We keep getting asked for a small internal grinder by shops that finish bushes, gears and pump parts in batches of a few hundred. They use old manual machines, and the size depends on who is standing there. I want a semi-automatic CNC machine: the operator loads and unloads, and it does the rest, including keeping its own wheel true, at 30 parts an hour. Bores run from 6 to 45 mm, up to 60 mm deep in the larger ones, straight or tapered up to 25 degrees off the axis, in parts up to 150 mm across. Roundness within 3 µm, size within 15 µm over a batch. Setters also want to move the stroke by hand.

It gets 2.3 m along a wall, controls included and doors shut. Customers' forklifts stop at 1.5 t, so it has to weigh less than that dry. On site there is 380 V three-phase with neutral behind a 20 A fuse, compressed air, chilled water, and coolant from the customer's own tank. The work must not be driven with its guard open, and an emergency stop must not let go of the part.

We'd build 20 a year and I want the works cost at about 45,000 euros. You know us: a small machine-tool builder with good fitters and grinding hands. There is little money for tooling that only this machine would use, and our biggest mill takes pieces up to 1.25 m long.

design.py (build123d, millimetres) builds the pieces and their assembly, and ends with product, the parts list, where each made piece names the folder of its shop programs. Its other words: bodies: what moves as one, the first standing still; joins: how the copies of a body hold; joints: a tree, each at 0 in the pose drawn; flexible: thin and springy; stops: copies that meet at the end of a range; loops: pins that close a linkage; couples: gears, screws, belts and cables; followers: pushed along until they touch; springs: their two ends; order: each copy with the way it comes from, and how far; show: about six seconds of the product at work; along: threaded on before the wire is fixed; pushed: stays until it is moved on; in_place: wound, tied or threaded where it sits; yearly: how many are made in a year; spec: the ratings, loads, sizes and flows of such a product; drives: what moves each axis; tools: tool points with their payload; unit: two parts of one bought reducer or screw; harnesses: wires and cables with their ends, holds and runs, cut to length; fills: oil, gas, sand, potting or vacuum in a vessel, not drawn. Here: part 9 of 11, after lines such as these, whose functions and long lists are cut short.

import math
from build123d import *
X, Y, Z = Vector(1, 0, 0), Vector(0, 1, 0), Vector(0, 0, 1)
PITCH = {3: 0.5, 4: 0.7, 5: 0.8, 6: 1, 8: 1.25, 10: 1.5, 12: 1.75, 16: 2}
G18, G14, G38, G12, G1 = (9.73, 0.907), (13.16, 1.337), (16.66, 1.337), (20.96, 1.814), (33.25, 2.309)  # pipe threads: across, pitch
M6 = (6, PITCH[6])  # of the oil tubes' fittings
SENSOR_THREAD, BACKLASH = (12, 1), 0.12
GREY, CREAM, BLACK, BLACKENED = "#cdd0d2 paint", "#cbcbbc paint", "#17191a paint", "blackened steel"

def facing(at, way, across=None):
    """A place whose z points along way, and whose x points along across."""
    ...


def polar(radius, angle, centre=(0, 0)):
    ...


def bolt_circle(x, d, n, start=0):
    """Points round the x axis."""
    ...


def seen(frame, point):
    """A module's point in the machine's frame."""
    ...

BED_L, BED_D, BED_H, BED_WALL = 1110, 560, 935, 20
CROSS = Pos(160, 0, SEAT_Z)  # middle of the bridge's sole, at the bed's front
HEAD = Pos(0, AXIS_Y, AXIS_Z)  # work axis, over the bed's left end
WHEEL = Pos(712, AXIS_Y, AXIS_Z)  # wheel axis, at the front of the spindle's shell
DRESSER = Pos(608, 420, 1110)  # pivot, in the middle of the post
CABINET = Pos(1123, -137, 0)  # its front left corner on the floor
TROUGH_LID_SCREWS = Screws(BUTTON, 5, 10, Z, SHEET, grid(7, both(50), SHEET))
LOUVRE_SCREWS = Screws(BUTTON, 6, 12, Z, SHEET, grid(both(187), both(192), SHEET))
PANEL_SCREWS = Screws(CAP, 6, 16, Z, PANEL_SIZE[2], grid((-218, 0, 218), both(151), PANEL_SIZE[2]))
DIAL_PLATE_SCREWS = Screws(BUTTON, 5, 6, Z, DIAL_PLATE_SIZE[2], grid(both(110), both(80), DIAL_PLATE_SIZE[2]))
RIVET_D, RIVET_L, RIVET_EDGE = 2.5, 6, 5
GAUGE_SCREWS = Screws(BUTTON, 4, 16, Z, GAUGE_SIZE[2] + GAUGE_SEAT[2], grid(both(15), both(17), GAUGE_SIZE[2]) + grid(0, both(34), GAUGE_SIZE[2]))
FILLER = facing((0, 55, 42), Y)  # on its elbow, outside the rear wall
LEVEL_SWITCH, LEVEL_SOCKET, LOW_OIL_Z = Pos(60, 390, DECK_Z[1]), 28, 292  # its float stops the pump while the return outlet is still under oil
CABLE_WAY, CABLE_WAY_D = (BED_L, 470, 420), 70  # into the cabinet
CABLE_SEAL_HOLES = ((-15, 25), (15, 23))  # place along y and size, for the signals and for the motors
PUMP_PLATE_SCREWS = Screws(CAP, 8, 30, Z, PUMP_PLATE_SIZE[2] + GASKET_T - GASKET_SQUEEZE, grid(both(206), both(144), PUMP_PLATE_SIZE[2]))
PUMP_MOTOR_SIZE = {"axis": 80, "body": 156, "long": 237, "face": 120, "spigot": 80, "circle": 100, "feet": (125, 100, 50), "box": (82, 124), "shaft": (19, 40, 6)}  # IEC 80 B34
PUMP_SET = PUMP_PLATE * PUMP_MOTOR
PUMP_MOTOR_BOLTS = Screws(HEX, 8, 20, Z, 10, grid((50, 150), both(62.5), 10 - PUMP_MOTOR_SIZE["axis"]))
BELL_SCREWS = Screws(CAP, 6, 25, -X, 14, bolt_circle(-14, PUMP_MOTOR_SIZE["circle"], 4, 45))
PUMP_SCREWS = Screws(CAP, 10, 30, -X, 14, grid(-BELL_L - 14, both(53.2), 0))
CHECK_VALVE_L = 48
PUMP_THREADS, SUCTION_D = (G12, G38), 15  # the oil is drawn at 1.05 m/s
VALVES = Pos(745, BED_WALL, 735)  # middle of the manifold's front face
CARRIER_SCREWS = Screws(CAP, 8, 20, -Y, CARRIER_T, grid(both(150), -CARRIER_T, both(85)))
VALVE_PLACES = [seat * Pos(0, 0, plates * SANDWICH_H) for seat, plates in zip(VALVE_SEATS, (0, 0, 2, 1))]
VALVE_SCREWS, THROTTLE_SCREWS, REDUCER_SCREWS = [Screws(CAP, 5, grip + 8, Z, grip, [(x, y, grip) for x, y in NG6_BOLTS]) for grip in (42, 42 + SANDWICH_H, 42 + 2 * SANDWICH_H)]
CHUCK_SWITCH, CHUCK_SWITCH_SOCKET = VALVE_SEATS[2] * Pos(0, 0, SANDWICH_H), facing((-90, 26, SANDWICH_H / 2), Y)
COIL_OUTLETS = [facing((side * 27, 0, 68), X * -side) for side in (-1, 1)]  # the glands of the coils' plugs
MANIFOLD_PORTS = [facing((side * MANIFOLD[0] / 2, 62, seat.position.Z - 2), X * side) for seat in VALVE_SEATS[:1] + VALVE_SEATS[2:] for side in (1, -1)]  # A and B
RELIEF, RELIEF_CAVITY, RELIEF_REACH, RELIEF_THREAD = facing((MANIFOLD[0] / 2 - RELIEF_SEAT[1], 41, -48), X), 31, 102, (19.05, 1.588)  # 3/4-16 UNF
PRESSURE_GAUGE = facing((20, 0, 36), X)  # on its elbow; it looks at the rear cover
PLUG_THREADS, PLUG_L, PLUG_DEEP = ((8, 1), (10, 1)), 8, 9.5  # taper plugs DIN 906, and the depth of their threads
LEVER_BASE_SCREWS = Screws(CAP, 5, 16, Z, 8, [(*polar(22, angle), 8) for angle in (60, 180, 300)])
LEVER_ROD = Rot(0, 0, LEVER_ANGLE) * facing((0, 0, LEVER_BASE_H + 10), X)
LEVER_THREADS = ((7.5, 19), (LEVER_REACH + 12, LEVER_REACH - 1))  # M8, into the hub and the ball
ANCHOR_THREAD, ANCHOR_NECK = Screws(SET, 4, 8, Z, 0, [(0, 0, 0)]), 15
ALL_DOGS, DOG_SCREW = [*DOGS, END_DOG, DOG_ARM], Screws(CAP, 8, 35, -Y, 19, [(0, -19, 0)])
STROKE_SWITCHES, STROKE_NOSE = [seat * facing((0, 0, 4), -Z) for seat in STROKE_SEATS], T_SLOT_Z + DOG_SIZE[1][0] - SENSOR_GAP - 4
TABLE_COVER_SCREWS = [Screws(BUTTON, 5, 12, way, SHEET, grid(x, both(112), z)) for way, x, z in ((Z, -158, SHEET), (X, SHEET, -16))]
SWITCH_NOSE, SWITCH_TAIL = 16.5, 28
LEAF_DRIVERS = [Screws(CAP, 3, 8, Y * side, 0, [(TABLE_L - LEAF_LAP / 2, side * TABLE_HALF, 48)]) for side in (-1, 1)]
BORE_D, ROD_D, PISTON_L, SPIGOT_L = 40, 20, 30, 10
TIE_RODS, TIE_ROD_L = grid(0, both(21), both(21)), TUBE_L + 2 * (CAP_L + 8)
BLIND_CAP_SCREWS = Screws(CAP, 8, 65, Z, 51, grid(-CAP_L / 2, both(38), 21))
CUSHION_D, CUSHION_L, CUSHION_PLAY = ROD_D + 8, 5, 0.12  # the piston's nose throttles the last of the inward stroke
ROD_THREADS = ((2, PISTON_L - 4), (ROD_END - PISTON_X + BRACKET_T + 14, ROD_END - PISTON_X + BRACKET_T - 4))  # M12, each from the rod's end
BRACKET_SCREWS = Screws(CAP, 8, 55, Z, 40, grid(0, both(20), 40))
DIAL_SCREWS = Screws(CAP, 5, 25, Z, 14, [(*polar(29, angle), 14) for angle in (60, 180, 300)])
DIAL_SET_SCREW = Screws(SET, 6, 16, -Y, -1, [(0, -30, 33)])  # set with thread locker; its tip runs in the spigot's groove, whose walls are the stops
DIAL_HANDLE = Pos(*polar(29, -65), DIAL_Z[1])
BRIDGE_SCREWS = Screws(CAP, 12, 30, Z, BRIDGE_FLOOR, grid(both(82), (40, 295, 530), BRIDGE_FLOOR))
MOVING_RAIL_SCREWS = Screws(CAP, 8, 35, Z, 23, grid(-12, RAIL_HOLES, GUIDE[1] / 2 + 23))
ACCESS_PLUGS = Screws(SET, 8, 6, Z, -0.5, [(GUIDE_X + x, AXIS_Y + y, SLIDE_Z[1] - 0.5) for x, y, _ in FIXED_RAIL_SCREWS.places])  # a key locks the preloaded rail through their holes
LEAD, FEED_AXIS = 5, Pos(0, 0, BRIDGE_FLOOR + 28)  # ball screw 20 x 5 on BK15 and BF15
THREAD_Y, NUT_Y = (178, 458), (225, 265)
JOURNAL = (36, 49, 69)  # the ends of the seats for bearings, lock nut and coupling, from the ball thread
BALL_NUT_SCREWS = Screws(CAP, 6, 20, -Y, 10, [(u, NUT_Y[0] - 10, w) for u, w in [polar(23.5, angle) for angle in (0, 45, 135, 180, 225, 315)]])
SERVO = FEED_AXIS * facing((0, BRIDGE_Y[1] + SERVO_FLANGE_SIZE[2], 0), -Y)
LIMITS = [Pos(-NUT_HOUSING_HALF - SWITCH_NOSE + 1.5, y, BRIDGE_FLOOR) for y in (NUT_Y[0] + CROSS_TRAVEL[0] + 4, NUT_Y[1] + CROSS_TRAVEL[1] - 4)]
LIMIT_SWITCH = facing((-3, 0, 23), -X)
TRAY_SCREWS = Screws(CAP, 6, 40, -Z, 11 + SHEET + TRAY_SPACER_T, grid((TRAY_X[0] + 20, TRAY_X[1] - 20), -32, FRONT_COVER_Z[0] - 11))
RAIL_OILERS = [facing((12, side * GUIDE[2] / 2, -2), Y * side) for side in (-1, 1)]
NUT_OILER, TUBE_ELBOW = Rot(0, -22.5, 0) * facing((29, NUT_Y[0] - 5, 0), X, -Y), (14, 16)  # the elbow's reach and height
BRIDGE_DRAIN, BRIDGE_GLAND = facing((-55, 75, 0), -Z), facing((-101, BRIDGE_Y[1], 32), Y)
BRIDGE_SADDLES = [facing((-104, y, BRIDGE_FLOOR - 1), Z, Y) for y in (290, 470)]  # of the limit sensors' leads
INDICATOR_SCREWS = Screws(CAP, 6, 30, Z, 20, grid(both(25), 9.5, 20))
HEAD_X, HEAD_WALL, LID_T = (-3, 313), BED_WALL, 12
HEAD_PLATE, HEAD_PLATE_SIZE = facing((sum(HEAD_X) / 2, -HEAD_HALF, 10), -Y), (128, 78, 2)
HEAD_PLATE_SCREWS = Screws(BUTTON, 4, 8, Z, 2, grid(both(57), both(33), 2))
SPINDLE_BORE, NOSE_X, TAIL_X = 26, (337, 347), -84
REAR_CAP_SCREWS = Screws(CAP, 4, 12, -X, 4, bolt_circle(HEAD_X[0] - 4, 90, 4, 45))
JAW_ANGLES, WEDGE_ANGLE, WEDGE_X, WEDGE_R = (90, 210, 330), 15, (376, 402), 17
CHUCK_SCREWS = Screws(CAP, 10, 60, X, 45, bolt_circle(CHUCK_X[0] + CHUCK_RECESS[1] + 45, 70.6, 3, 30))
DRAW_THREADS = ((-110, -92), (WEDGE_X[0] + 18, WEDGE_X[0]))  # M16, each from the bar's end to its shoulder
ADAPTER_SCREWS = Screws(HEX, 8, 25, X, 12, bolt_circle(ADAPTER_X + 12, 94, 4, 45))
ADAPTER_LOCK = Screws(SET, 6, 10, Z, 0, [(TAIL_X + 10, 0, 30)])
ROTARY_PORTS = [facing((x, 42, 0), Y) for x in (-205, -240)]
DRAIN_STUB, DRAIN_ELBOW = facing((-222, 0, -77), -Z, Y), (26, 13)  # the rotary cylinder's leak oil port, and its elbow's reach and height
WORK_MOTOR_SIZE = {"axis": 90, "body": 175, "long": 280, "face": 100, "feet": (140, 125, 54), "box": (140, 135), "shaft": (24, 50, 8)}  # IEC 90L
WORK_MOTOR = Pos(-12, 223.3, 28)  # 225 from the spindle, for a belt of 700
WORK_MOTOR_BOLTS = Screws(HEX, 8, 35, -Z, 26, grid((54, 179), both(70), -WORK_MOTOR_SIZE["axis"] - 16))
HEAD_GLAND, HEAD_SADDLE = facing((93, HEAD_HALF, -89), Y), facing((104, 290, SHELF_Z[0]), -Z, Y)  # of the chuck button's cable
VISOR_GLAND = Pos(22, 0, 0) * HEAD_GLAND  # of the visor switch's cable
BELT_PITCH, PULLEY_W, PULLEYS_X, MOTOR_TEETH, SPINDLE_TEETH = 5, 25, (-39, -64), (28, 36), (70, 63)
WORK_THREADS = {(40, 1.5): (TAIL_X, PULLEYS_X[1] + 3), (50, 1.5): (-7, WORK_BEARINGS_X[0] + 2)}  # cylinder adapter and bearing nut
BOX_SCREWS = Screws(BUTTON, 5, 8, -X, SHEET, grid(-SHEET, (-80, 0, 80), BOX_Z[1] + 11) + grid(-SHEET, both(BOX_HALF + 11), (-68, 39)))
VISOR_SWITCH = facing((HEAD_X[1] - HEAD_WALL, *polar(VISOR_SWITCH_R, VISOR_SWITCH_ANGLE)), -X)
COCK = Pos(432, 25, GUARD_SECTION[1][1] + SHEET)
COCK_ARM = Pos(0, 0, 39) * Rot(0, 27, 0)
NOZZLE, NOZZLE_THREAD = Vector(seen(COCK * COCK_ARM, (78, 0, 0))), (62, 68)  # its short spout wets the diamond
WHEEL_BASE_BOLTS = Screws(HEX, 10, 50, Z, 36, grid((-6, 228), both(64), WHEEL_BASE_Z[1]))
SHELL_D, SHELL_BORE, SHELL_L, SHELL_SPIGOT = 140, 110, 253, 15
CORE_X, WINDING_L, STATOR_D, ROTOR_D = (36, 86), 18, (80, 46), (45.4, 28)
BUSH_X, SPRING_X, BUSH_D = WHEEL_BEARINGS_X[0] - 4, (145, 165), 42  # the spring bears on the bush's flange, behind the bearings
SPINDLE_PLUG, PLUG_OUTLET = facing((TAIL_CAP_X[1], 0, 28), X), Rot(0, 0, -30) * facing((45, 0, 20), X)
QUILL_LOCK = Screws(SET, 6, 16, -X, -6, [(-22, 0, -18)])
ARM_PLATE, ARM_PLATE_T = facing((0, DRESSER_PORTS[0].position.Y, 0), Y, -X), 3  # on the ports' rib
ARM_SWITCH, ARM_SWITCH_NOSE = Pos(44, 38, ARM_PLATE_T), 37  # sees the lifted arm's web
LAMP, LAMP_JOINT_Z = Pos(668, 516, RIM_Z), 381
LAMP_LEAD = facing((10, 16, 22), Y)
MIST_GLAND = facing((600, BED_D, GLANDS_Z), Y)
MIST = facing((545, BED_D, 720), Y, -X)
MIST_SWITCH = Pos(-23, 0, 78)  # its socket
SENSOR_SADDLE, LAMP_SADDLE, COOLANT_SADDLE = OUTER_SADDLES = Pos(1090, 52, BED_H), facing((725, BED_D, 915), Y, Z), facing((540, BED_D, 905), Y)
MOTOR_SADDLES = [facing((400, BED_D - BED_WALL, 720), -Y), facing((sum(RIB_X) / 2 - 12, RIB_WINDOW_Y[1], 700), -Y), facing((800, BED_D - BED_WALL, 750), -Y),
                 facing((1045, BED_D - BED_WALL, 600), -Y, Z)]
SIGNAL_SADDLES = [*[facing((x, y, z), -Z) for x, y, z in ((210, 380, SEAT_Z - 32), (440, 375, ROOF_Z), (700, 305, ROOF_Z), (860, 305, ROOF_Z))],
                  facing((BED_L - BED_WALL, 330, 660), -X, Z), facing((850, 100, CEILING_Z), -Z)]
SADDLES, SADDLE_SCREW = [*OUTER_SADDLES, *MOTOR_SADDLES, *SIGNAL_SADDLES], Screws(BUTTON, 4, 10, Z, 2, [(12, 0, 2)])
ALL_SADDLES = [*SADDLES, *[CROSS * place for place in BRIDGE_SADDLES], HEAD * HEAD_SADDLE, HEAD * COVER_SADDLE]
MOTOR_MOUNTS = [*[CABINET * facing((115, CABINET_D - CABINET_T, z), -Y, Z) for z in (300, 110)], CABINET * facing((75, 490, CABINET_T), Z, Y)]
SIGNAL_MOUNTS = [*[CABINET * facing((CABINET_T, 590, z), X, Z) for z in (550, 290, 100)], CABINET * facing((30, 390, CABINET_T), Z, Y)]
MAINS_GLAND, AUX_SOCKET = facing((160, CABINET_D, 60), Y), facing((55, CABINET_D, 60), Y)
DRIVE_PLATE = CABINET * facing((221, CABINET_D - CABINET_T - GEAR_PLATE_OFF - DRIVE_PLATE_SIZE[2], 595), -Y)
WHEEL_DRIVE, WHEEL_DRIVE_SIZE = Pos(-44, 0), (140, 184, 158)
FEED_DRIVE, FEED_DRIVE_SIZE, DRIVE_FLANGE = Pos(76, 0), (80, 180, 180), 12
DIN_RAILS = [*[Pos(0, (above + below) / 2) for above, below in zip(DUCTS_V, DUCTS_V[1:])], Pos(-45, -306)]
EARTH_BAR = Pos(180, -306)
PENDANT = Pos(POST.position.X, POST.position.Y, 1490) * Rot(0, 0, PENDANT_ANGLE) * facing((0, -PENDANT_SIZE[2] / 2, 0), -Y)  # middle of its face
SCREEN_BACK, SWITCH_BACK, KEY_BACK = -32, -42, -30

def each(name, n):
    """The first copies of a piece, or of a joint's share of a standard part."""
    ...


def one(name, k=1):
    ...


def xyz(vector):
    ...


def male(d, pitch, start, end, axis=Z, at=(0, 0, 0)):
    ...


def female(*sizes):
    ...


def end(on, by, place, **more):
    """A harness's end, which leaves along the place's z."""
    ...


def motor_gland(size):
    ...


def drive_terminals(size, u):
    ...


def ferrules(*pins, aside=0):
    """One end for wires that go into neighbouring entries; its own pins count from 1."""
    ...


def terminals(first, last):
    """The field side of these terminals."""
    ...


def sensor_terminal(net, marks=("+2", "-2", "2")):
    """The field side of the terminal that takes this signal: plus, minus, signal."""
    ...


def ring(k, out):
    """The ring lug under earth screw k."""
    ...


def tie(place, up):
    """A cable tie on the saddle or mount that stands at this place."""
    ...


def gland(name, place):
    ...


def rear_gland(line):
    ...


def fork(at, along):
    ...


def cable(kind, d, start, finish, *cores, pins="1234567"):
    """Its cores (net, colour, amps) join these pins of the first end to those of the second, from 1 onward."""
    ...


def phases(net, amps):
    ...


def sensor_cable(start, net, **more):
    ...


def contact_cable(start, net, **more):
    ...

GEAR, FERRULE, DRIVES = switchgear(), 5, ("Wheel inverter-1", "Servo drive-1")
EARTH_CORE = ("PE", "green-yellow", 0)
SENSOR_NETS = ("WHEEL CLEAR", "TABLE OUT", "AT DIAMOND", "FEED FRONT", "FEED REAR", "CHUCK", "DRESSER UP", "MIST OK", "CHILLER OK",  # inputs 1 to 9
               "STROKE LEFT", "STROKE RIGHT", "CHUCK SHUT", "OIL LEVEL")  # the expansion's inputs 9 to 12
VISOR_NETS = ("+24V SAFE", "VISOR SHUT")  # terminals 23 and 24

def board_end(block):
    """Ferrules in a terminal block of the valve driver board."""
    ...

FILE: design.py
def bed_harness():
    """All of 24 V that passes the cable way: valve coils, stroke sensors, feed limits, the chuck's button and pressure switch, dresser sensor, the switches of visor, oil level and mist, and the lamp; the auxiliary socket joins it."""
    valves = ("Solenoid valve-1", "Speed valve-1", "Chuck valve-1", "Solenoid valve-2")
    coils = [(valve, VALVES * seat * outlet) for valve, seat in zip(valves, VALVE_PLACES) for outlet in COIL_OUTLETS]
    way = Vector(CABLE_WAY) + Y * CABLE_SEAL_HOLES[0][0]
    return {"name": "Valves and sensors", "after": one("Cabinet wall screw"),
            "ends": {**{f"coil {k}": end(valve, "screw", place, row=xyz(Z), pitch=2.4) for k, (valve, place) in enumerate(coils, 1)}, "J2": board_end("J2"), "J3": board_end("J3"),
                     **{f"limit {k}": end(f"Feed limit sensor-{k}", "lead", CROSS * place * LIMIT_SWITCH * Pos(0, 0, SWITCH_TAIL)) for k, place in enumerate(LIMITS, 1)},
                     "button": end("Chuck button-1", "ferrule", HEAD * HEAD_PLATE * facing((0, 0, HEAD_PLATE_SIZE[2] + SWITCH_BACK), -Z), row=xyz(Z), pitch=9),
                     **{f"stroke {k}": end(f"Stroke sensor-{k}", "M8 4", place * Pos(0, 0, SWITCH_TAIL), fitted_in_place=True) for k, place in enumerate(STROKE_SWITCHES, 1)},
                     "pressure": end("Chuck pressure switch-1", "M8 4", VALVES * CHUCK_SWITCH * CHUCK_SWITCH_SOCKET, fitted_in_place=True),
                     "dresser": end("Dresser sensor-1", "M8 4", DRESSER * ARM_PLATE * ARM_SWITCH * Pos(0, 0, SWITCH_TAIL), fitted_in_place=True),
                     "mist": end("Oil mist unit-1", "M8 4", MIST * MIST_SWITCH, fitted_in_place=True),
                     "level": end("Oil level switch-1", "M8 4", LEVEL_SWITCH * Pos(0, 0, LEVEL_SOCKET), fitted_in_place=True),
                     "visor": end("Visor switch-1", "M8 4", HEAD * VISOR_SWITCH * Pos(0, 0, SWITCH_TAIL), fitted_in_place=True), "visor feed": ferrules(*terminals(23, 24)),
                     "lamp": end("Lamp stand-1", "screw", LAMP * LAMP_LEAD), "lamp feed": ferrules(*terminals(21, 22)),
                     **{net: ferrules(*sensor_terminal(net)) for net in ("FEED FRONT", "FEED REAR", "DRESSER UP", *SENSOR_NETS[9:12])},
                     **{net: ferrules(*sensor_terminal(net, ("+2", "2"))) for net in ("CHUCK", "MIST OK", "OIL LEVEL")},
                     "socket": end("Auxiliary socket-1", "solder", CABINET * AUX_SOCKET * facing((0, 0, -12), -Z), row=xyz(X), pitch=2),
                     "CHILLER OK": ferrules(*sensor_terminal("CHILLER OK", ["+2"]), *terminals(20, 20), *sensor_terminal("CHILLER OK", ("-2", "2")))},
            "holds": {**{f"saddle {k}": tie(place, up) for k, (place, up) in enumerate(zip(SIGNAL_SADDLES, (10, 10, 12, 18, 18, 9)), 1)},
                      **{f"tie {k}": tie(place, up) for k, (place, up) in enumerate(zip(SIGNAL_MOUNTS, (15, 12, 12, 12)), 1)},
                      **{f"limit tie {k}": {**tie(CROSS * place, 9), "after": each("Limit bracket screw", 1)[0]} for k, place in enumerate(BRIDGE_SADDLES, 1)},
                      "bridge gland": gland("Bridge gland-1", CROSS * BRIDGE_GLAND), "head gland": gland("Small gland-1", HEAD * HEAD_GLAND), "head saddle": tie(HEAD * HEAD_SADDLE, 10),
                      "visor gland": gland("Small gland-3", HEAD * VISOR_GLAND),
                      "slide gland": rear_gland("slide"), "lamp gland": rear_gland("lamp"), "lamp saddle": tie(LAMP_SADDLE, 9.5), "mist gland": gland("Small gland-2", MIST_GLAND),
                      "coils": fork((760, 270, 795), (0.5, 0.6, 0.6)), "fork": fork(way + X * 25, X)},
            "runs": [*[[f"coil {k}", length, "coils"] for k, length in enumerate((130, 125, 130, 130, 115, 120, 210, 205), 1)], ["pressure", 160, "coils"], ["coils", 125, "saddle 4"],
                     ["stroke 1", 285, [700, 100, 872], "saddle 6"], ["stroke 2", 95, "saddle 6", 280, [885, 145, 855], [800, 215, 825], "coils"],
                     ["limit 2", 100, "limit tie 2"], ["limit 1", 100, "limit tie 1", 181, "limit tie 2", 120, "bridge gland", 285, [65, 680, 870], "slide gland"],
                     ["button", 375, [150, 185, 1180], [135, 250, 1200], [115, 325, 1150], [104, 335, 1060], "head gland", 160, "head saddle", 610,
                      [90, 700, 1030], [60, 780, 900], [75, 680, 805], "slide gland"],
                     ["visor", 255, [175, 320, 1170], [120, 330, 1065], "visor gland", 160, "head saddle"], ["level", 540, [90, 385, 780], "saddle 1"],
                     ["dresser", 350, [600, 585, 1110], [720, 585, 980], "lamp saddle"], ["lamp", 105, "lamp saddle", 195, [735, 630, 840], "lamp gland", 320, [660, 400, 825], "saddle 3"],
                     ["mist", 260, [590, 720, 770], "mist gland", 335, [600, 380, 825], "saddle 3"],
                     {"via": ["slide gland", 290, [100, 420, 830], "saddle 1", 250, "saddle 2", 300, [558, 365, 800], "saddle 3", 165, "saddle 4", 335, [1020, 320, 800], "saddle 5", 385,
                              [1020, 400, 490], xyz(way - X * 40), "fork", 140, "tie 2", 200, "tie 3", 265, [1145, 400, 16], "tie 4"], "cover": "ties"},
                     ["fork", 140, "tie 1", 230, "J2"], ["tie 1", 260, "J3"], ["socket", 265, "tie 4"],
                     *[["tie 4", length, key] for key, length in zip((*SENSOR_NETS[3:], "lamp feed", "visor feed"), (180, 165, 170, 170, 150, 140, 145, 145, 135, 130, 120, 115))]],
            "cables": [*[{"kind": "2x0.75 cable", "d": 5.6, "from": f"coil {k + 1}", "to": f"J{2 + k // 4}",
                          "cores": [["+24V COILS", "1", str(2 * (k % 4) + 1), "brown", 1.25], [f"COIL {k + 1}", "2", str(2 * (k % 4) + 2), "blue", 1.25]]} for k in range(8)],
                       sensor_cable("limit 1", "FEED FRONT"), sensor_cable("limit 2", "FEED REAR"), sensor_cable("dresser", "DRESSER UP", pins="134"),
                       *[sensor_cable(key, net, pins="134") for key, net in zip(("stroke 1", "stroke 2", "pressure"), SENSOR_NETS[9:])],
                       contact_cable("button", "CHUCK"), contact_cable("mist", "MIST OK", pins="14"), contact_cable("level", "OIL LEVEL", pins="14"),
                       cable("2x0.25 flex cable", 4.2, "visor", "visor feed", *[(net, colour, 0.25) for net, colour in zip(VISOR_NETS, ("brown", "black"))]),
                       cable("4x0.25 cable", 4.8, "socket", "CHILLER OK", ("+24V SENSORS", "brown", 0.01), ("COOLANT", "white", 0.05), ("0V", "blue", 0.05), ("CHILLER OK", "black", 0.01)),
                       cable("2x0.75 cable", 5.6, "lamp feed", "lamp", ("+24V CONTROL", "brown", 1.5), ("0V", "blue", 1.5))]}


def motor_harnesses():
    """The motors' cables with the earth wires of bed and cabinet, and the leads inside the wheel spindle."""
    way = Vector(CABLE_WAY) + Y * CABLE_SEAL_HOLES[1][0]
    wheel_cores = [*phases("WHEEL", 9), EARTH_CORE, ("THERMISTOR 1", "white 0.25 mm2", 0.01), ("THERMISTOR 2", "brown 0.25 mm2", 0.01)]
    return [{"name": "Motors", "after": one("Cabinet wall screw"),
             "ends": {"pump": end("Pump motor case-1", "screw", PUMP_SET * motor_gland(PUMP_MOTOR_SIZE), row=xyz(X), pitch=2.8),
                      "work": end("Work motor case-1", "screw", HEAD * WORK_MOTOR * motor_gland(WORK_MOTOR_SIZE), row=xyz(X), pitch=2.8),
                      "pump out": ferrules(*terminals(25, 27), "Earth terminal-2:2"), "work out": ferrules(*terminals(28, 33), "Earth terminal-3:2"),
                      "servo": end("Feed servo case-1", "M17 4", CROSS * SERVO * facing((66, 0, -80), X), fitted_in_place=True),
                      "encoder": end("Feed servo case-1", "M12 4", CROSS * SERVO * facing((62, 0, -126), X), fitted_in_place=True),
                      "wheel": end("Tail cap-1", "M23 6", WHEEL * SPINDLE_PLUG * PLUG_OUTLET, drawn="Spindle plug-1", fitted_in_place=True),
                      "servo out": end("Servo drive-1", "ferrule", DRIVE_PLATE * FEED_DRIVE * drive_terminals(FEED_DRIVE_SIZE, -17), row=xyz(Y), pitch=7.5),
                      "encoder in": end("Servo drive-1", "pluggable 3.81 4", DRIVE_PLATE * FEED_DRIVE * drive_terminals(FEED_DRIVE_SIZE, 18), row=xyz(Y)),
                      "wheel out": end("Wheel inverter-1", "ferrule", DRIVE_PLATE * WHEEL_DRIVE * drive_terminals(WHEEL_DRIVE_SIZE, 30), row=xyz(Y), pitch=9),
                      "earth bar": ferrules("Earth bar-1:19", "Earth bar-1:20"), "bed": ring(4, Y), "cabinet": ring(1, -X)},
             "holds": {**{f"saddle {k}": tie(place, 17) for k, place in enumerate(MOTOR_SADDLES, 1)}, **{f"tie {k}": tie(place, 13.5) for k, place in enumerate(MOTOR_MOUNTS, 1)},
                       **{f"{line} gland": rear_gland(line) for line in ("work", "encoder", "servo", "wheel")}, "fork": fork(way + X * 60, X)},
             "runs": [["work", 860, [120, 700, 1230], [80, 830, 1020], [95, 730, 820], "work gland", 395, [170, 460, 770], "saddle 1"],
                      ["encoder", 350, [330, 725, 880], [260, 680, 805], "encoder gland", 260, [275, 485, 765], "saddle 1"],
                      ["servo", 310, [355, 690, 880], [320, 660, 808], "servo gland", 310, [290, 460, 760], "saddle 1"],
                      ["pump", 575, [300, 125, 620], [400, 330, 690], "saddle 2"],
                      ["wheel", 815, [1020, 450, 1085], [990, 690, 1010], [925, 720, 850], "wheel gland", 365, [960, 450, 750], "saddle 4"], ["bed", 135, [1060, 510, 660], "saddle 4"],
                      {"via": ["saddle 1", 205, [475, 450, 710], "saddle 2", 300, "saddle 3", 330, "saddle 4", 310, [1030, 495, 470], xyz(way - X * 10), "fork", 150, "tie 1", 200, "tie 2", 215,
                               [1225, 440, 20], "tie 3"], "cover": "ties"},
                      ["fork", 360, [1330, 390, 425], "servo out"], ["fork", 405, [1370, 385, 410], "encoder in"], ["fork", 300, [1285, 395, 420], "wheel out"],
                      ["tie 3", 205, "pump out"], ["tie 3", 175, "work out"], ["tie 2", 208, "earth bar"], ["cabinet", 135, "tie 1"]],
             "wires": [["PE", f"earth bar.{k}", f"{key}.1", "6 mm2 green-yellow"] for k, key in enumerate(("bed", "cabinet"), 1)],
             "cables": [cable("4x1 cable", 7, "pump out", "pump", *phases("PUMP", 1.6), EARTH_CORE),
                        cable("7x1 flex cable", 8.9, "work out", "work", *phases("SLOW", 2), *phases("FAST", 2), EARTH_CORE),
                        cable("4x1 screened flex cable", 7.6, "servo out", "servo", *phases("FEED", 2.8), EARTH_CORE),
                        cable("4x1.5+2x0.25 screened flex cable", 9, "wheel out", "wheel", *wheel_cores),
                        cable("2x2x0.5 screened flex cable", 7.6, "encoder in", "encoder",
                              *[(f"ENCODER {net}", colour, 0.1) for net, colour in (("5V", "red"), ("0V", "black"), ("D+", "blue"), ("D-", "white"))])]},
            {"name": "Wheel motor leads", "after": "Wheel lock nut-1",
             "ends": {"winding": end("Wheel motor stator-1", "lead", WHEEL * facing((CORE_X[1] + WINDING_L, 0, 33), X), row=xyz(Y), pitch=2),
                      "socket": end("Spindle plug-1", "solder", WHEEL * SPINDLE_PLUG * facing((0, 0, -8), -Z), row=xyz(Y), pitch=2.8)},
             "runs": [["winding", 228, *[xyz(seen(WHEEL, at)) for at in ((SPRING_X[0], 0, 34), (SHELL_L - 40, 0, 34), (SHELL_L + 10, 0, 34), (SHELL_L + 20, 16, 20), (SHELL_L + 18, 3, 8))], "socket"]],
             "wires": [[net, f"winding.{k}", f"socket.{k}", f"1 mm2 {colour} PTFE" if k < 5 else "AWG26 white PTFE", amps] for k, (net, colour, amps) in enumerate(wheel_cores, 1)]}]


TABLE_A, TABLE_B, CHUCK_A, CHUCK_B, DRESSER_A, DRESSER_B = [VALVES * port for port in MANIFOLD_PORTS]
FACE, ACROSS = PENDANT.z_axis.direction, PENDANT.x_axis.direction
RAIL_COPIES = [(name, rail) for rail, row in zip([*each("DIN rail", 2), "Terminal rail-1"], DIN_RAILS) for name, place in GEAR.items()
               if place.position.Y == row.position.Y and place != EARTH_BAR]
SADDLE_COPIES = [each(name, len(ALL_SADDLES))[len(SADDLES):] for name in ("Tie saddle", "Tie saddle screw")]  # two on the bridge, two on the workhead
JAW_WAYS = [Vector(0, *polar(1, angle)) for angle in JAW_ANGLES]
WEDGE_SLOPE = math.tan(math.radians(WEDGE_ANGLE))
KNOB_NAMES = ("run knob", "grinding knob", "dressing knob")
LAMP_PARTS = ("stand", "head", "trim", "glass", "bulb", "switch")
CORNER_INSERTS = {f"Pendant corner-{k}": [f"Corner insert-{n}", f"Corner insert-{n + 4}"] for k, n in enumerate((4, 2, 1, 3), 1)}

product = {
    "name": "semi-automatic CNC internal grinder",
    "yearly": 20,
    "pieces": {
        "Bed": {"folder": "bed", "material": "cast iron GJL-300", "finish": GREY},
        "Louvred cover": {"folder": "louvred_cover", "material": "steel DC01", "finish": GREY},
        "Button screw M6x12": {"bought": LOUVRE_SCREWS.standard, "finish": BLACKENED},
        "Finger ring": {"bought": "snap-in finger ring 36, for sheet of 1.5", "material": "ABS", "finish": "chrome", "grams": 3},
        "Front panel": {"folder": "front_panel", "material": "mild steel S235", "finish": GREY},
        "Cap screw M6x16": {"bought": PANEL_SCREWS.standard, "finish": BLACKENED},
        "Control plate": {"folder": "control_plate", "material": "stainless steel 304", "finish": "stainless steel"},
        "Control plate screw": {"bought": DIAL_PLATE_SCREWS.standard, "finish": BLACKENED},
        "Rear cover": {"folder": "rear_cover", "material": "steel DC01", "finish": GREY},
        "Teardrop cover": {"folder": "teardrop_cover", "material": "mild steel S235", "finish": "#cfc8a8 paint"},
        "Teardrop screw": {"bought": "ISO4762 M6x12", "finish": BLACKENED},
        "Name plate": {"folder": "name_plate", "material": "stainless steel 304", "finish": "stainless steel"},
        "Notice plate": {"folder": "notice_plate", "material": "aluminium 5052-H32", "finish": "white paint"},
        "Oil grade plate": {"folder": "oil_grade_plate", "material": "aluminium 5052-H32", "finish": "aluminium"},
        "Plate rivet": {"bought": f"round head grooved pin ISO8746 {RIVET_D}x{RIVET_L}", "material": "steel", "finish": "zinc steel", "grams": 0.4},
        "Ledge cap": {"folder": "ledge_cap", "material": "mild steel S235", "finish": GREY},
        "Level gauge": {"bought": "oil level window 46 x 80", "material": "aluminium", "finish": "aluminium", "grams": 35},
        "Level gauge glass": {"bought": "oil level window 46 x 80", "material": "acrylic", "finish": "#1c2a28 plastic", "grams": 2},
        "Level gauge gasket": {"folder": "level_gauge_gasket", "material": "rubber NBR", "finish": "black rubber"},
        "Button screw M4x16": {"bought": GAUGE_SCREWS.standard, "finish": "zinc steel"},
        "Way oil valve": {"bought": "needle valve cartridge G3/8 for way oil, 16 bar", "material": "brass", "finish": "chrome", "grams": 140, "threads": [male(*G38, 2 - BED_WALL, -BED_WALL - 10)]},
        "Stem O-ring": {"bought": "ORING 10x2"},
        "Way oil block": {"folder": "way_oil_block", "material": "aluminium 6061-T6", "finish": "aluminium"},
        "Oil tube fitting": {"bought": "tube fitting M6 for tube 4", "material": "brass", "finish": "brass", "grams": 7, "threads": [male(*M6, 0, -5)]},
        "Way oil outlet": {"bought": "piston metering unit M6 for tube 4, 0.1 cm3 for each pulse of 8 to 20 bar", "material": "brass", "finish": "brass", "grams": 8, "threads": [male(*M6, 0, -5)]},
        "Way oil feed fitting": {"bought": "tube fitting G1/8 for tube 6", "material": "brass", "finish": "brass", "grams": 16, "threads": [male(*G18, 0, -8)]},
        "Leak oil fitting": {"bought": "tube fitting G1/8 for tube 8", "material": "brass", "finish": "brass", "grams": 14, "threads": [male(*G18, 0, -8)]},
        "Slop fitting": {"bought": "hose fitting G1/4 for hose 10", "material": "brass", "finish": "brass", "grams": 26, "threads": [male(*G14, 0, -8)]},
        "Slop outlet": {"bought": "bulkhead hose connector G1/4 for hose 10", "material": "brass", "finish": "brass", "grams": 38, "threads": [male(*G14, 0, -BED_WALL)]},
        "Slop can": {"bought": "oil catch can 0.9 L with hanging lug", "material": "HDPE", "finish": "black plastic", "grams": 105},
        "Trough lid": {"folder": "trough_lid", "material": "stainless steel 304", "finish": "stainless steel"},
        "Button screw M5x10": {"bought": TROUGH_LID_SCREWS.standard, "finish": "zinc steel"},
        "Hose elbow": {"bought": "swivel elbow G1/4 with hose ferrule DN6", "material": "steel", "finish": "zinc steel", "grams": 150, "threads": [male(*G14, 0, -BED_WALL)]},
        "Drain plug": {"bought": "screw plug DIN908 G1/2 with seal", "material": "steel", "finish": "zinc steel", "grams": 45, "threads": [male(*G12, 0, -14)]},
        "Coolant drain": {"bought": "hose fitting G1", "material": "brass", "finish": "brass", "grams": 140, "threads": [male(*G1, 0, -8)]},
        "Filler breather": {"bought": "filler breather G1", "material": "PA6", "finish": "black plastic", "grams": 60, "threads": [male(*G1, 0, -14)]},
        "Filler elbow": {"bought": "street elbow R1 taper to G1", "material": "cast iron", "finish": "zinc steel", "grams": 480,
                         "threads": [male(*G1, 0, -16), female(*G1, -16, 0, Y, FILLER.position)]},
        "Oil level switch": {"bought": "float switch G1 for oil, opens 64 under its seat, 24 V, with M8 connector", "material": "brass", "finish": "brass", "grams": 190, "threads": [male(*G1, 0, -14)]},
        "Pump plate": {"folder": "pump_plate", "material": "mild steel S235", "finish": GREY},
        "Cap screw M8x30": {"bought": PUMP_PLATE_SCREWS.standard, "finish": BLACKENED},
        "Pump motor case": {"bought": "IEC induction motor 80 B34, 0.55 kW, 1400 rpm, 380 V", "material": "aluminium", "finish": "grey paint", "grams": 9140, "threads": [female(6, 1, 0, 14, X, at) for at in bolt_circle(0, PUMP_MOTOR_SIZE["circle"], 4, 45)]},
        "Pump motor shaft": {"bought": "IEC induction motor 80 B34, 0.55 kW, 1400 rpm, 380 V", "material": "steel C45", "finish": "steel", "grams": 560},
        "Hexagon bolt M8x20": {"bought": PUMP_MOTOR_BOLTS.standard, "finish": BLACKENED},
        "Bell housing": {"folder": "bell_housing", "material": "aluminium 6061-T6", "finish": "aluminium"},
        "Cap screw M6x25": {"bought": BELL_SCREWS.standard, "finish": BLACKENED},
        "Pump coupling": {"bought": "jaw coupling 17 N m, 40 x 66, keyed clamp hubs 19 and 15.88", "material": "aluminium", "finish": "aluminium", "grams": 150},
        "Gear pump case": {"bought": "external gear pump 8 cm3, inlet G1/2, outlet G3/8, SAE A flange", "material": "aluminium", "finish": "aluminium", "grams": 2230, "threads": [female(*thread, side * 42, side * 28, Y, (-55, 0, -16)) for thread, side in zip(PUMP_THREADS, (-1, 1))]},
        "Gear pump shaft": {"bought": "external gear pump 8 cm3, inlet G1/2, outlet G3/8, SAE A flange", "material": "steel", "finish": "steel", "grams": 150},
        "Pump screw": {"bought": PUMP_SCREWS.standard, "finish": BLACKENED},
        "Suction fitting": {"bought": "suction hose fitting G1/2 for hose 16", "material": "steel", "finish": "zinc steel", "grams": 48, "threads": [male(*G12, 0, -8)]},
        "Pump plate gasket": {"folder": "pump_plate_gasket", "material": "rubber NBR", "finish": "black rubber"},
        "Check valve": {"bought": "in-line check valve G3/8, opens at 0.5 bar, 30 L/min", "material": "steel", "finish": "zinc steel", "grams": 130,
                        "threads": [male(*G38, 0, -11), female(*G38, CHECK_VALVE_L, CHECK_VALVE_L - 12)]},
        "Return filter": {"bought": "tank-top return filter 30 L/min, 10 micron", "material": "aluminium", "finish": "aluminium", "grams": 600},
        "Suction strainer": {"bought": "flanged suction pipe with strainer, 100 micron, 25 L/min", "material": "steel", "finish": "zinc steel", "grams": 450},
        "Valve carrier": {"folder": "carrier", "material": "mild steel S235", "finish": "zinc steel"},
        "Cap screw M8x20": {"bought": CARRIER_SCREWS.standard, "finish": BLACKENED},
        "Manifold": {"folder": "manifold", "material": "steel C45", "finish": BLACKENED},
        **{name: {"bought": f"taper sealing plug DIN906 M{thread[0]} x 1, precoated", "material": "steel", "finish": "zinc steel", "grams": grams, "threads": [male(*thread, 0, -PLUG_L)]}
           for name, thread, grams in (("Sealing plug M8", PLUG_THREADS[0], 2.5), ("Large manifold plug", PLUG_THREADS[1], 4))},
        "Solenoid valve": {"bought": "directional valve NG6, 4/3 centred, 24 V dc 30 W, 60 L/min", "material": "cast iron", "finish": "dark grey paint", "grams": 1970},
        "Speed valve": {"bought": "directional valve NG6, 4/3 with all ports shut at rest, 24 V dc 30 W", "material": "cast iron", "finish": "dark grey paint", "grams": 1970},
        "Chuck valve": {"bought": "directional valve NG6, 4/2 detent, 24 V dc 30 W, 60 L/min", "material": "cast iron", "finish": "dark grey paint", "grams": 1970},
        "Cap screw M5x50": {"bought": "ISO4762 M5x50", "finish": BLACKENED},
        "Chuck reducing valve": {"bought": "sandwich pressure reducing valve NG6 in P, 3 to 25 bar, with knob", "material": "cast iron", "finish": "dark grey paint", "grams": 1350},
        "Chuck pressure switch": {"bought": "sandwich pressure switch NG6 on A, with display, 2 to 25 bar, PNP 24 V, M8 connector", "material": "steel", "finish": "zinc steel", "grams": 1100},
        "Dresser throttle": {"bought": "sandwich double throttle check valve NG6, meter-out, fine, 0.1 to 6 L/min", "material": "cast iron", "finish": "dark grey paint", "grams": 1150},
        **{name: {"bought": f"valve stack cap screw M5x{screws.length}, 12.9", "material": "steel", "finish": BLACKENED, "grams": grams, "threads": [male(5, PITCH[5], 22 - screws.length, -screws.length)]}
           for name, screws, grams in (("Chuck stack screw", REDUCER_SCREWS, 22), ("Dresser stack screw", THROTTLE_SCREWS, 16))},
        "Relief valve": {"bought": "cartridge relief valve size 08, set to 15 bar", "material": "steel", "finish": "zinc steel", "grams": 110, "threads": [male(*RELIEF_THREAD, 0, -11)]},
        "Gauge elbow": {"bought": "adjustable gauge elbow G1/4", "material": "steel", "finish": "zinc steel", "grams": 110,
                        "threads": [male(*G14, 0, -10), female(*G14, 0, -13, X, PRESSURE_GAUGE.position)]},
        "Pressure gauge": {"bought": "glycerine-filled hydraulic manometer 63, 25 bar, rear stud G1/4", "material": "steel", "finish": "stainless steel", "grams": 210, "threads": [male(*G14, 0, -11)]},
        "Hydraulic fitting": {"bought": "hydraulic hose fitting G1/4", "material": "steel", "finish": "zinc steel", "grams": 35, "threads": [male(*G14, 0, -8)]},
        "Large hydraulic fitting": {"bought": "hydraulic hose fitting G3/8", "material": "steel", "finish": "zinc steel", "grams": 55, "threads": [male(*G38, 0, -8)]},
        "Run spool": {"folder": "run_spool", "material": "alloy steel 42CrMo4", "finish": "steel"},
        "Throttle spool": {"folder": "spool", "material": "alloy steel 42CrMo4", "finish": "steel"},
        "Spool O-ring": {"bought": "ORING 16x2"},
        "Valve knob": {"bought": "pointer knob 34, bore 12", "material": "bakelite", "finish": "black plastic", "grams": 35, "threads": [female(5, 0.8, -17, -6, Y, (0, 0, 8))]},
        "Knob screw": {"bought": "ISO4026 M5x10", "finish": BLACKENED},
        "Lever base": {"folder": "lever_base", "material": "steel C45", "finish": BLACKENED},
        "Cap screw M5x16": {"bought": LEVER_BASE_SCREWS.standard, "finish": BLACKENED},
        "Lever spool": {"folder": "lever_spool", "material": "alloy steel 42CrMo4", "finish": "steel"},
        "Lever hub": {"folder": "lever_hub", "material": "steel C45", "finish": BLACKENED, "threads": [female(8, 1.25, 7.5, 17, LEVER_ROD.z_axis.direction, LEVER_ROD.position)]},
        "Lever stop pin": {"bought": "grooved pin ISO8741 4x16", "material": "steel", "finish": "steel", "grams": 1.6},
        "Lever rod": {"folder": "lever_rod", "material": "steel C45", "finish": BLACKENED, "threads": [male(8, 1.25, *span) for span in LEVER_THREADS]},
        "Lever ball": {"bought": "ball knob 25, M8", "material": "bakelite", "finish": "black plastic", "grams": 10, "threads": [female(8, 1.25, 0, 14)]},
        "Spring anchor": {"bought": "spring anchor M4, 15 to its neck", "material": "steel", "finish": BLACKENED, "grams": 4, "threads": [male(4, PITCH[4], 0, -ANCHOR_THREAD.length)]},
        "Lever spring": {"folder": "lever_spring", "material": "spring steel", "finish": "steel"},
        "Cylinder tube": {"folder": "cylinder_tube", "material": "structural steel S355", "finish": "steel"},
        "Cylinder blind cap": {"folder": "blind_cap", "material": "cast iron", "finish": BLACKENED},
        "Cylinder rod cap": {"folder": "rod_cap", "material": "cast iron", "finish": BLACKENED},
        "Port bush": {"folder": "port_bush", "material": "brass C360", "finish": "brass"},
        "Cap O-ring": {"bought": "ORING 36x2"},
        "Rod seal": {"bought": "U-cup rod seal 20 x 28 x 5", "material": "rubber PU", "finish": "blue rubber", "grams": 2},
        "Rod wiper": {"bought": "rod wiper 20 x 28 x 5", "material": "rubber NBR", "finish": "black rubber", "grams": 3},
        "Tie rod": {"bought": f"ROD M6x{TIE_ROD_L}"},
        "Nut M6": {"bought": "ISO4032 M6"},
        "Port grommet": {"bought": "sealing grommet 16 x 30 x 10", "material": "rubber NBR", "finish": "black rubber", "grams": 6},
        "Cylinder cap screw": {"bought": BLIND_CAP_SCREWS.standard, "finish": BLACKENED},
        "Table": {"folder": "table", "material": "cast iron GJL-300", "finish": BLACK},
        "Piston": {"folder": "piston", "material": "cast iron", "finish": "cast iron", "threads": [female(12, 1.75, -CUSHION_L, PISTON_L, X)]},
        "Piston O-ring": {"bought": "ORING 34.5x3"},
        "Piston rod": {"folder": "piston_rod", "material": "steel C45", "finish": "chrome", "threads": [male(12, 1.75, *span, X) for span in ROD_THREADS]},
        "Rod bracket": {"folder": "rod_bracket", "material": "steel C45", "finish": BLACKENED},
        "Cap screw M8x55": {"bought": BRACKET_SCREWS.standard, "finish": BLACKENED},
        "Table rack": {"folder": "rack", "material": "steel C45", "finish": "steel"},
        "Table cover": {"folder": "table_cover", "material": "steel DC01", "finish": CREAM},
        "Button screw M5x12": {"bought": TABLE_COVER_SCREWS[0].standard, "finish": BLACKENED},
        "Table apron": {"folder": "table_apron", "material": "steel DC01", "finish": BLACK},
        "Way wiper": {"bought": "steel-backed way wiper for vee and flat, 254 long", "material": "rubber NBR", "finish": "black rubber", "grams": 90},
        "Stroke dog": {"folder": "stroke_dog", "material": "steel C45", "finish": BLACKENED},
        "End dog": {"folder": "end_dog", "material": "steel C45", "finish": BLACKENED},
        "Dog arm": {"folder": "dog_arm", "material": "steel C45", "finish": BLACKENED},
        "Dress dog": {"folder": "dress_dog", "material": "steel C45", "finish": BLACKENED},
        "Dog T-nut": {"bought": "T-nut DIN508 M8 for slot 10", "material": "steel", "finish": BLACKENED, "grams": 13, "threads": [female(8, 1.25, 4, 16, Y)]},
        "Cap screw M8x35": {"bought": DOG_SCREW.standard, "finish": BLACKENED},
        "Stroke sensor": {"bought": "inductive sensor M12, short, flush, 2 mm, PNP 24 V, coolant-proof IP68, with M8 connector", "material": "brass", "finish": "black paint", "grams": 22,
                          "threads": [male(*SENSOR_THREAD, 4, 20)]},
        "Switch plate": {"folder": "switch_plate", "material": "mild steel S235", "finish": BLACK},
        "Table sensor": {"bought": "inductive sensor M12, short, flush, 2 mm, PNP 24 V, with lead", "material": "brass", "finish": "chrome", "grams": 25, "threads": [male(12, 1, 0, -SWITCH_NOSE)]},
        "Leaf rail": {"folder": "leaf_rail", "material": "acetal (POM)", "finish": "black plastic"},
        "Cover leaf": {"folder": "cover_leaf", "material": "steel DC01", "finish": BLACKENED},
        "Leaf drive screw": {"bought": LEAF_DRIVERS[0].standard, "finish": BLACKENED},
        "Table hood": {"folder": "table_hood", "material": "steel DC01", "finish": GREY},
        "Drip trough": {"folder": "drip_trough", "material": "steel DC01", "finish": GREY},
        "Idler gear": {"folder": "idler_gear", "material": "steel C45", "finish": "steel"},
        "Idler pin": {"folder": "idler_pin", "material": "alloy steel 42CrMo4", "finish": "steel"},
        "Dial housing": {"folder": "dial_housing", "material": "cast iron", "finish": BLACKENED},
        "Cap screw M5x25": {"bought": DIAL_SCREWS.standard, "finish": BLACKENED},
        "Dial pinion": {"folder": "dial_pinion", "material": "steel C45", "finish": "steel"},
        "Hand dial": {"folder": "hand_dial", "material": "steel C45", "finish": "chrome", "threads": [female(6, 1, 0, -11, Z, DIAL_HANDLE.position)]},
        "Dial spring": {"folder": "dial_spring", "material": "spring steel", "finish": "steel"},
        "Set screw M6x16": {"bought": DIAL_SET_SCREW.standard, "finish": BLACKENED},
        "Dial handle": {"bought": "fixed taper handle 12 x 22, M6", "material": "steel", "finish": "chrome", "grams": 16, "threads": [male(6, 1, 0, -9)]},
        "Bridge": {"folder": "bridge", "material": "cast iron GJL-300", "finish": BLACK},
        "Bridge screw": {"bought": BRIDGE_SCREWS.standard, "finish": BLACKENED},
        "Servo flange": {"folder": "servo_flange", "material": "steel C45", "finish": BLACKENED},
        "Tray spacer": {"folder": "tray_spacer", "material": "mild steel S235", "finish": BLACKENED},
        "Cross slide": {"folder": "cross_slide", "material": "cast iron GJL-300", "finish": BLACK},
        "Set screw M8x6": {"bought": ACCESS_PLUGS.standard, "finish": BLACKENED},
        "Slide wiper": {"bought": "self-adhesive felt wiper strip 6 x 2.6, 292 long", "material": "felt", "finish": "grey felt", "grams": 2},
        "Roller guide rail": {"bought": "crossed roller guide 44 x 22 x 300, rollers 9", "material": "bearing steel 100Cr6", "finish": "ground steel", "grams": 1120,
                              "threads": [female(*M6, 0, -7, oiler.z_axis.direction, oiler.position) for oiler in RAIL_OILERS]},
        "Roller guide carriage": {"bought": "crossed roller guide 44 x 22 x 300, rollers 9", "material": "bearing steel 100Cr6", "finish": "ground steel", "grams": 1005, "threads": [female(8, 1.25, -11, 11, Z, (x, y, 0)) for x, y, _ in MOVING_RAIL_SCREWS.places]},
        "Ball screw": {"bought": "ground ball screw and preloaded nut 20 x 5, thread 280 long, 15.2 kN", "material": "bearing steel 100Cr6", "finish": "bright steel", "grams": 760, "threads": [male(20, LEAD, *THREAD_Y, Y), male(15, 1, THREAD_Y[1] + JOURNAL[0], THREAD_Y[1] + JOURNAL[1], Y)]},
        "Ball nut": {"bought": "ground ball screw and preloaded nut 20 x 5, thread 280 long, 15.2 kN", "material": "bearing steel 100Cr6", "finish": "grey steel", "grams": 338,
                     "threads": [female(20, LEAD, NUT_Y[0] - 10, NUT_Y[1], Y), female(*M6, 0, -7, NUT_OILER.z_axis.direction, NUT_OILER.position)]},
        "Cap screw M6x20": {"bought": BALL_NUT_SCREWS.standard, "finish": BLACKENED},
        "Nut housing": {"folder": "nut_housing", "material": "steel C45", "finish": BLACKENED},
        "Free support housing": {"bought": "free screw support BF15 with bearing 6002", "material": "steel C45", "finish": BLACKENED, "grams": 360},
        "Free support inner ring": {"bought": "free screw support BF15 with bearing 6002", "material": "bearing steel 100Cr6", "finish": "ground steel", "grams": 15},
        "Fixed support housing": {"bought": "fixed screw support BK15 with two angular contact bearings", "material": "steel C45", "finish": BLACKENED, "grams": 508},
        "Fixed support inner ring": {"bought": "fixed screw support BK15 with two angular contact bearings", "material": "bearing steel 100Cr6", "finish": "ground steel", "grams": 55},
        "Support screw": {"bought": "ISO4762 M6x45", "finish": BLACKENED},
        "Feed lock nut": {"bought": "precision lock nut M15 x 1, 25 x 8", "material": "steel", "finish": BLACKENED, "grams": 18, "threads": [female(15, 1, 0, 8)]},
        "Feed coupling": {"bought": "bellows coupling 15 N m, 49 x 59, clamp hubs 12 and 19", "material": "aluminium", "finish": "aluminium", "grams": 215},
        "Feed servo case": {"bought": "AC servo motor 100 flange, 1 kW, 3000 rpm, 3.18 N m, with encoder", "material": "aluminium and steel", "finish": "black paint", "grams": 3132},

        "Feed servo shaft": {"bought": "AC servo motor 100 flange, 1 kW, 3000 rpm, 3.18 N m, with encoder", "material": "steel C45", "finish": "steel", "grams": 468},
        "Limit bracket": {"folder": "limit_bracket", "material": "mild steel S235", "finish": "zinc steel"},
        "Cap screw M5x12": {"bought": "ISO4762 M5x12", "finish": BLACKENED},
        "Feed limit sensor": {"bought": "inductive sensor M12, short, flush, 2 mm, PNP 24 V, with lead", "material": "brass", "finish": "chrome", "grams": 25, "threads": [male(12, 1, 0, -SWITCH_NOSE)]},
        "Bridge lid": {"folder": "bridge_lid", "material": "steel DC01", "finish": BLACK},
        "Slide cover": {"folder": "slide_cover", "material": "steel DC01", "finish": GREY},
        "Drip tray": {"folder": "drip_tray", "material": "aluminium 6061-T6", "finish": "#6f9498 paint"},
        "Cap screw M6x40": {"bought": TRAY_SCREWS.standard, "finish": BLACKENED},
        "Oil distributor": {"bought": "metering oil distributor, 3 outlets for tube 4", "material": "brass", "finish": "brass", "grams": 220},
        "Nut oil elbow": {"bought": "swivel elbow M6 for tube 4", "material": "brass", "finish": "brass", "grams": 14, "threads": [male(*M6, 0, -5)]},
        "Bridge gland": {"bought": "cable gland M16 x 1.5", "material": "PA6", "finish": "black plastic", "grams": 8, "threads": [male(16, 1.5, 0, -8)]},
        "Slide apron": {"folder": "slide_apron", "material": "steel DC01", "finish": BLACK},
        "Bolt keeper": {"folder": "bolt_keeper", "material": "stainless steel 304", "finish": "steel"},
        "Swivel pin": {"folder": "swivel_pin", "material": "alloy steel 42CrMo4", "finish": "steel"},
        "Indicator block": {"folder": "indicator_block", "material": "steel C45", "finish": BLACKENED},
        "Cap screw M6x30": {"bought": INDICATOR_SCREWS.standard, "finish": BLACKENED},
        "Dial indicator": {"bought": "back-plunger dial indicator 54, 0.01 mm, stem 8", "material": "steel", "finish": "#22292a paint", "grams": 140},
        "Indicator thumb screw": {"bought": "knurled thumb screw M5x32", "material": "steel", "finish": BLACKENED, "grams": 22, "threads": [male(5, 0.8, 0, 32)]},
        "Workhead": {"folder": "workhead", "material": "cast iron", "finish": GREY},
        "Swivel bolt": {"bought": "ISO4017 M12x60", "finish": BLACKENED},
        "Swivel washer": {"bought": "ISO7089 M12", "finish": BLACKENED},
        "Nut M12": {"bought": "ISO4032 M12", "finish": BLACKENED},
        "Workhead lid": {"folder": "head_lid", "material": "cast iron", "finish": GREY},
        "Button plate": {"folder": "button_plate", "material": "stainless steel 304", "finish": "stainless steel"},
        "Button screw M4x8": {"bought": HEAD_PLATE_SCREWS.standard, "finish": BLACKENED},
        "Chuck button": {"bought": "compact push button 22 mm, momentary, 1 NO and 1 NC, 24 V", "material": "PA6", "finish": "chrome", "grams": 30, "threads": [male(22, 1, 0, -14)]},
        "Index plate": {"folder": "index_plate", "material": "stainless steel 304", "finish": "stainless steel"},
        "Grease nipple": {"bought": "grease nipple DIN71412 M6", "material": "steel", "finish": "brass", "grams": 3, "threads": [male(6, 1, 0, -5)]},
        "Spindle sleeve": {"folder": "spindle_sleeve", "material": "steel C45", "finish": "steel"},
        "Work spindle": {"folder": "work_spindle", "material": "alloy steel 42CrMo4", "finish": "ground steel", "threads": [male(*thread, *span, X) for thread, span in WORK_THREADS.items()]},
        "Work bearing outer ring": {"bought": "angular contact bearing 7010, 50 x 80 x 16, 15 deg, P4", "material": "bearing steel 100Cr6", "finish": "ground steel", "grams": 117},
        "Work bearing inner ring": {"bought": "angular contact bearing 7010, 50 x 80 x 16, 15 deg, P4", "material": "bearing steel 100Cr6", "finish": "ground steel", "grams": 143},
        "Outer spacer": {"folder": "outer_spacer", "material": "steel C45", "finish": "steel"},
        "Inner spacer": {"folder": "inner_spacer", "material": "steel C45", "finish": "steel"},
        "Work lock nut": {"bought": "precision lock nut M50 x 1.5, radial screws", "material": "steel", "finish": BLACKENED, "grams": 180, "threads": [female(50, 1.5, 0, 14)]},
        "Work front cap": {"folder": "work_front_cap", "material": "steel C45", "finish": BLACKENED},
        "Work rear cap": {"folder": "work_rear_cap", "material": "steel C45", "finish": BLACKENED},
        "Cap screw M4x12": {"bought": REAR_CAP_SCREWS.standard, "finish": BLACKENED},
        "Chuck plate": {"folder": "chuck_plate", "material": "steel C45", "finish": "ground steel"},
        "Chuck body": {"bought": "three-jaw wedge power chuck 110, recess 85, with soft jaws", "material": "steel", "finish": "chrome", "grams": 3100},
        "Chuck wedge": {"bought": "three-jaw wedge power chuck 110, recess 85, with soft jaws", "material": "steel", "finish": "steel", "grams": 200, "threads": [female(16, 2, WEDGE_X[0], WEDGE_X[0] + 20, X)]},
        "Chuck jaw": {"bought": "three-jaw wedge power chuck 110, recess 85, with soft jaws", "material": "steel", "finish": "bright steel", "grams": 370},
        "Chuck screw": {"bought": CHUCK_SCREWS.standard, "finish": BLACKENED},
        "Draw bar": {"folder": "draw_bar", "material": "steel C45", "finish": "steel", "threads": [male(16, 2, *span, X) for span in DRAW_THREADS]},
        "Cylinder adapter": {"folder": "cylinder_adapter", "material": "steel C45", "finish": BLACKENED, "threads": [female(40, 1.5, TAIL_X - 2, PULLEYS_X[1], X)]},
        "Cylinder adapter screw": {"bought": ADAPTER_SCREWS.standard, "finish": BLACKENED},
        **{name: {"bought": f"brass-tipped set screw M6x{lock.length}", "material": "steel", "finish": BLACKENED, "grams": grams, "threads": [male(*M6, 0, -lock.length)]}
           for name, lock, grams in (("Cylinder adapter lock", ADAPTER_LOCK, 2), ("Diamond quill lock", QUILL_LOCK, 3))},
        "Rotary cylinder body": {"bought": "rotary hydraulic cylinder 80/25 x 10 with check valves, 35 bar", "material": "aluminium", "finish": "aluminium", "grams": 2200, "threads": [female(8, 1.25, -12, -28, X, at) for at in ADAPTER_SCREWS.places]},
        "Rotary cylinder piston": {"bought": "rotary hydraulic cylinder 80/25 x 10 with check valves, 35 bar", "material": "steel", "finish": "steel", "grams": 900, "threads": [female(16, 2, -92, -114, X)]},
        "Rotary cylinder distributor": {"bought": "rotary hydraulic cylinder 80/25 x 10 with check valves, 35 bar", "material": "aluminium", "finish": "aluminium", "grams": 1200, "threads": [female(*G14, 0, -13, Y, port.position) for port in ROTARY_PORTS] + [female(*G18, 0, -10, -Z, DRAIN_STUB.position)]},
        "Drain elbow": {"bought": "push-in swivel elbow G1/8 for tube 8", "material": "brass", "finish": "brass", "grams": 22, "threads": [male(*G18, 0, -7)]},
        "Cylinder stay": {"folder": "cylinder_stay", "material": "mild steel S235", "finish": "zinc steel"},
        "Spindle key": {"bought": "parallel key DIN6885 A 12 x 8 x 45", "material": "steel C45", "finish": "steel", "grams": 32},
        "Spindle pulley slow": {"bought": "timing pulley HTD 5M, 70 teeth, keyed bore 40 with set screw", "material": "aluminium", "finish": "aluminium", "grams": 520},
        "Spindle pulley fast": {"bought": "timing pulley HTD 5M, 63 teeth, keyed bore 40 with set screw", "material": "aluminium", "finish": "aluminium", "grams": 400},
        "Work motor case": {"bought": "two-speed IEC motor 90L B3, 0.45/0.75 kW, 700/1400 rpm, 380 V", "material": "cast iron", "finish": CREAM, "grams": 21930},
        "Work motor shaft": {"bought": "two-speed IEC motor 90L B3, 0.45/0.75 kW, 700/1400 rpm, 380 V", "material": "steel C45", "finish": "steel", "grams": 1070, "threads": [female(8, 1.25, -51.5, -30, X)]},
        "Work motor bolt": {"bought": WORK_MOTOR_BOLTS.standard, "finish": BLACKENED},
        "Work motor nut": {"bought": "ISO4032 M8"},
        "Motor pulley slow": {"bought": "flanged timing pulley HTD 5M, 28 teeth, keyed bore 24", "material": "steel", "finish": "steel", "grams": 180},
        "Motor pulley fast": {"bought": "flanged timing pulley HTD 5M, 36 teeth, keyed bore 24", "material": "steel", "finish": "steel", "grams": 370},
        "Pulley washer": {"bought": "large washer DIN440 M8", "material": "steel", "finish": "zinc steel", "grams": 13},
        "Work belt": {"bought": "timing belt HTD 5M, 15 wide, endless, 700 long", "material": "rubber", "finish": "black rubber", "grams": 36, "flexible": True},
        "Belt back plate": {"folder": "belt_back_plate", "material": "mild steel S235", "finish": "dark grey paint"},
        "Belt cover": {"folder": "belt_cover", "material": "aluminium A356", "finish": GREY},
        "Cylinder cover": {"folder": "cylinder_cover", "material": "steel DC01", "finish": GREY},
        "Cylinder cover floor": {"folder": "cylinder_cover_floor", "material": "steel DC01", "finish": GREY},
        "Cylinder cover screw": {"bought": BOX_SCREWS.standard, "finish": BLACKENED},
        "Guard plate": {"folder": "guard_plate", "material": "mild steel S235", "finish": GREY},
        "Chuck guard": {"folder": "chuck_guard", "material": "steel DC01", "finish": GREY},
        "Visor felt": {"bought": "felt ring 132 x 156 x 2.4", "material": "felt", "finish": "grey felt", "grams": 6},
        "Visor ring": {"folder": "visor_ring", "material": "mild steel S235", "finish": BLACKENED},
        "Visor": {"folder": "visor", "material": "steel DC01", "finish": BLACKENED},
        "Visor knob": {"folder": "visor_knob", "material": "mild steel S235", "finish": BLACKENED},
        "Inner visor ring": {"folder": "inner_visor_ring", "material": "mild steel S235", "finish": BLACKENED},
        "Inner visor": {"folder": "inner_visor", "material": "steel DC01", "finish": BLACKENED},
        "Visor switch": {"bought": "plunger limit switch M12 x 1, positive-opening break contact, 24 V dc 1 A, IP67, with M8 connector", "material": "brass", "finish": "chrome", "grams": 35,
                         "threads": [male(*SENSOR_THREAD, 0, -HEAD_WALL)]},
        "Coolant cock": {"bought": "coolant ball cock G1/4 on a stand, with spout and bendable pipe", "material": "brass", "finish": "brass", "grams": 160,
                         "threads": [male(10, 1, 0, -5), male(10, 1, *NOZZLE_THREAD, COCK_ARM.x_axis.direction, COCK_ARM.position)]},
        "Coolant cock nut": {"bought": "panel nut M10 x 1, 3 thick", "material": "brass", "finish": "brass", "grams": 3, "threads": [female(10, 1, 0, 3)]},
        "Coolant cock lever": {"bought": "coolant ball cock G1/4 on a stand, with spout and bendable pipe", "material": "PA6", "finish": "#1479b8 plastic", "grams": 5},
        "Coolant nozzle": {"bought": "coolant ball cock G1/4 on a stand, with spout and bendable pipe", "material": "acetal", "finish": "black plastic", "grams": 12,
                           "threads": [female(10, 1, *NOZZLE_THREAD, COCK_ARM.x_axis.direction, (COCK * COCK_ARM).position)]},
        "Wheelhead base": {"folder": "wheelhead_base", "material": "cast iron", "finish": CREAM},
        "Wheelhead base bolt": {"bought": WHEEL_BASE_BOLTS.standard, "finish": BLACKENED},
        "Wheelhead housing": {"folder": "wheelhead_housing", "material": "cast iron", "finish": CREAM},
        "Wheelhead gib": {"folder": "wheelhead_gib", "material": "steel C45", "finish": "steel"},
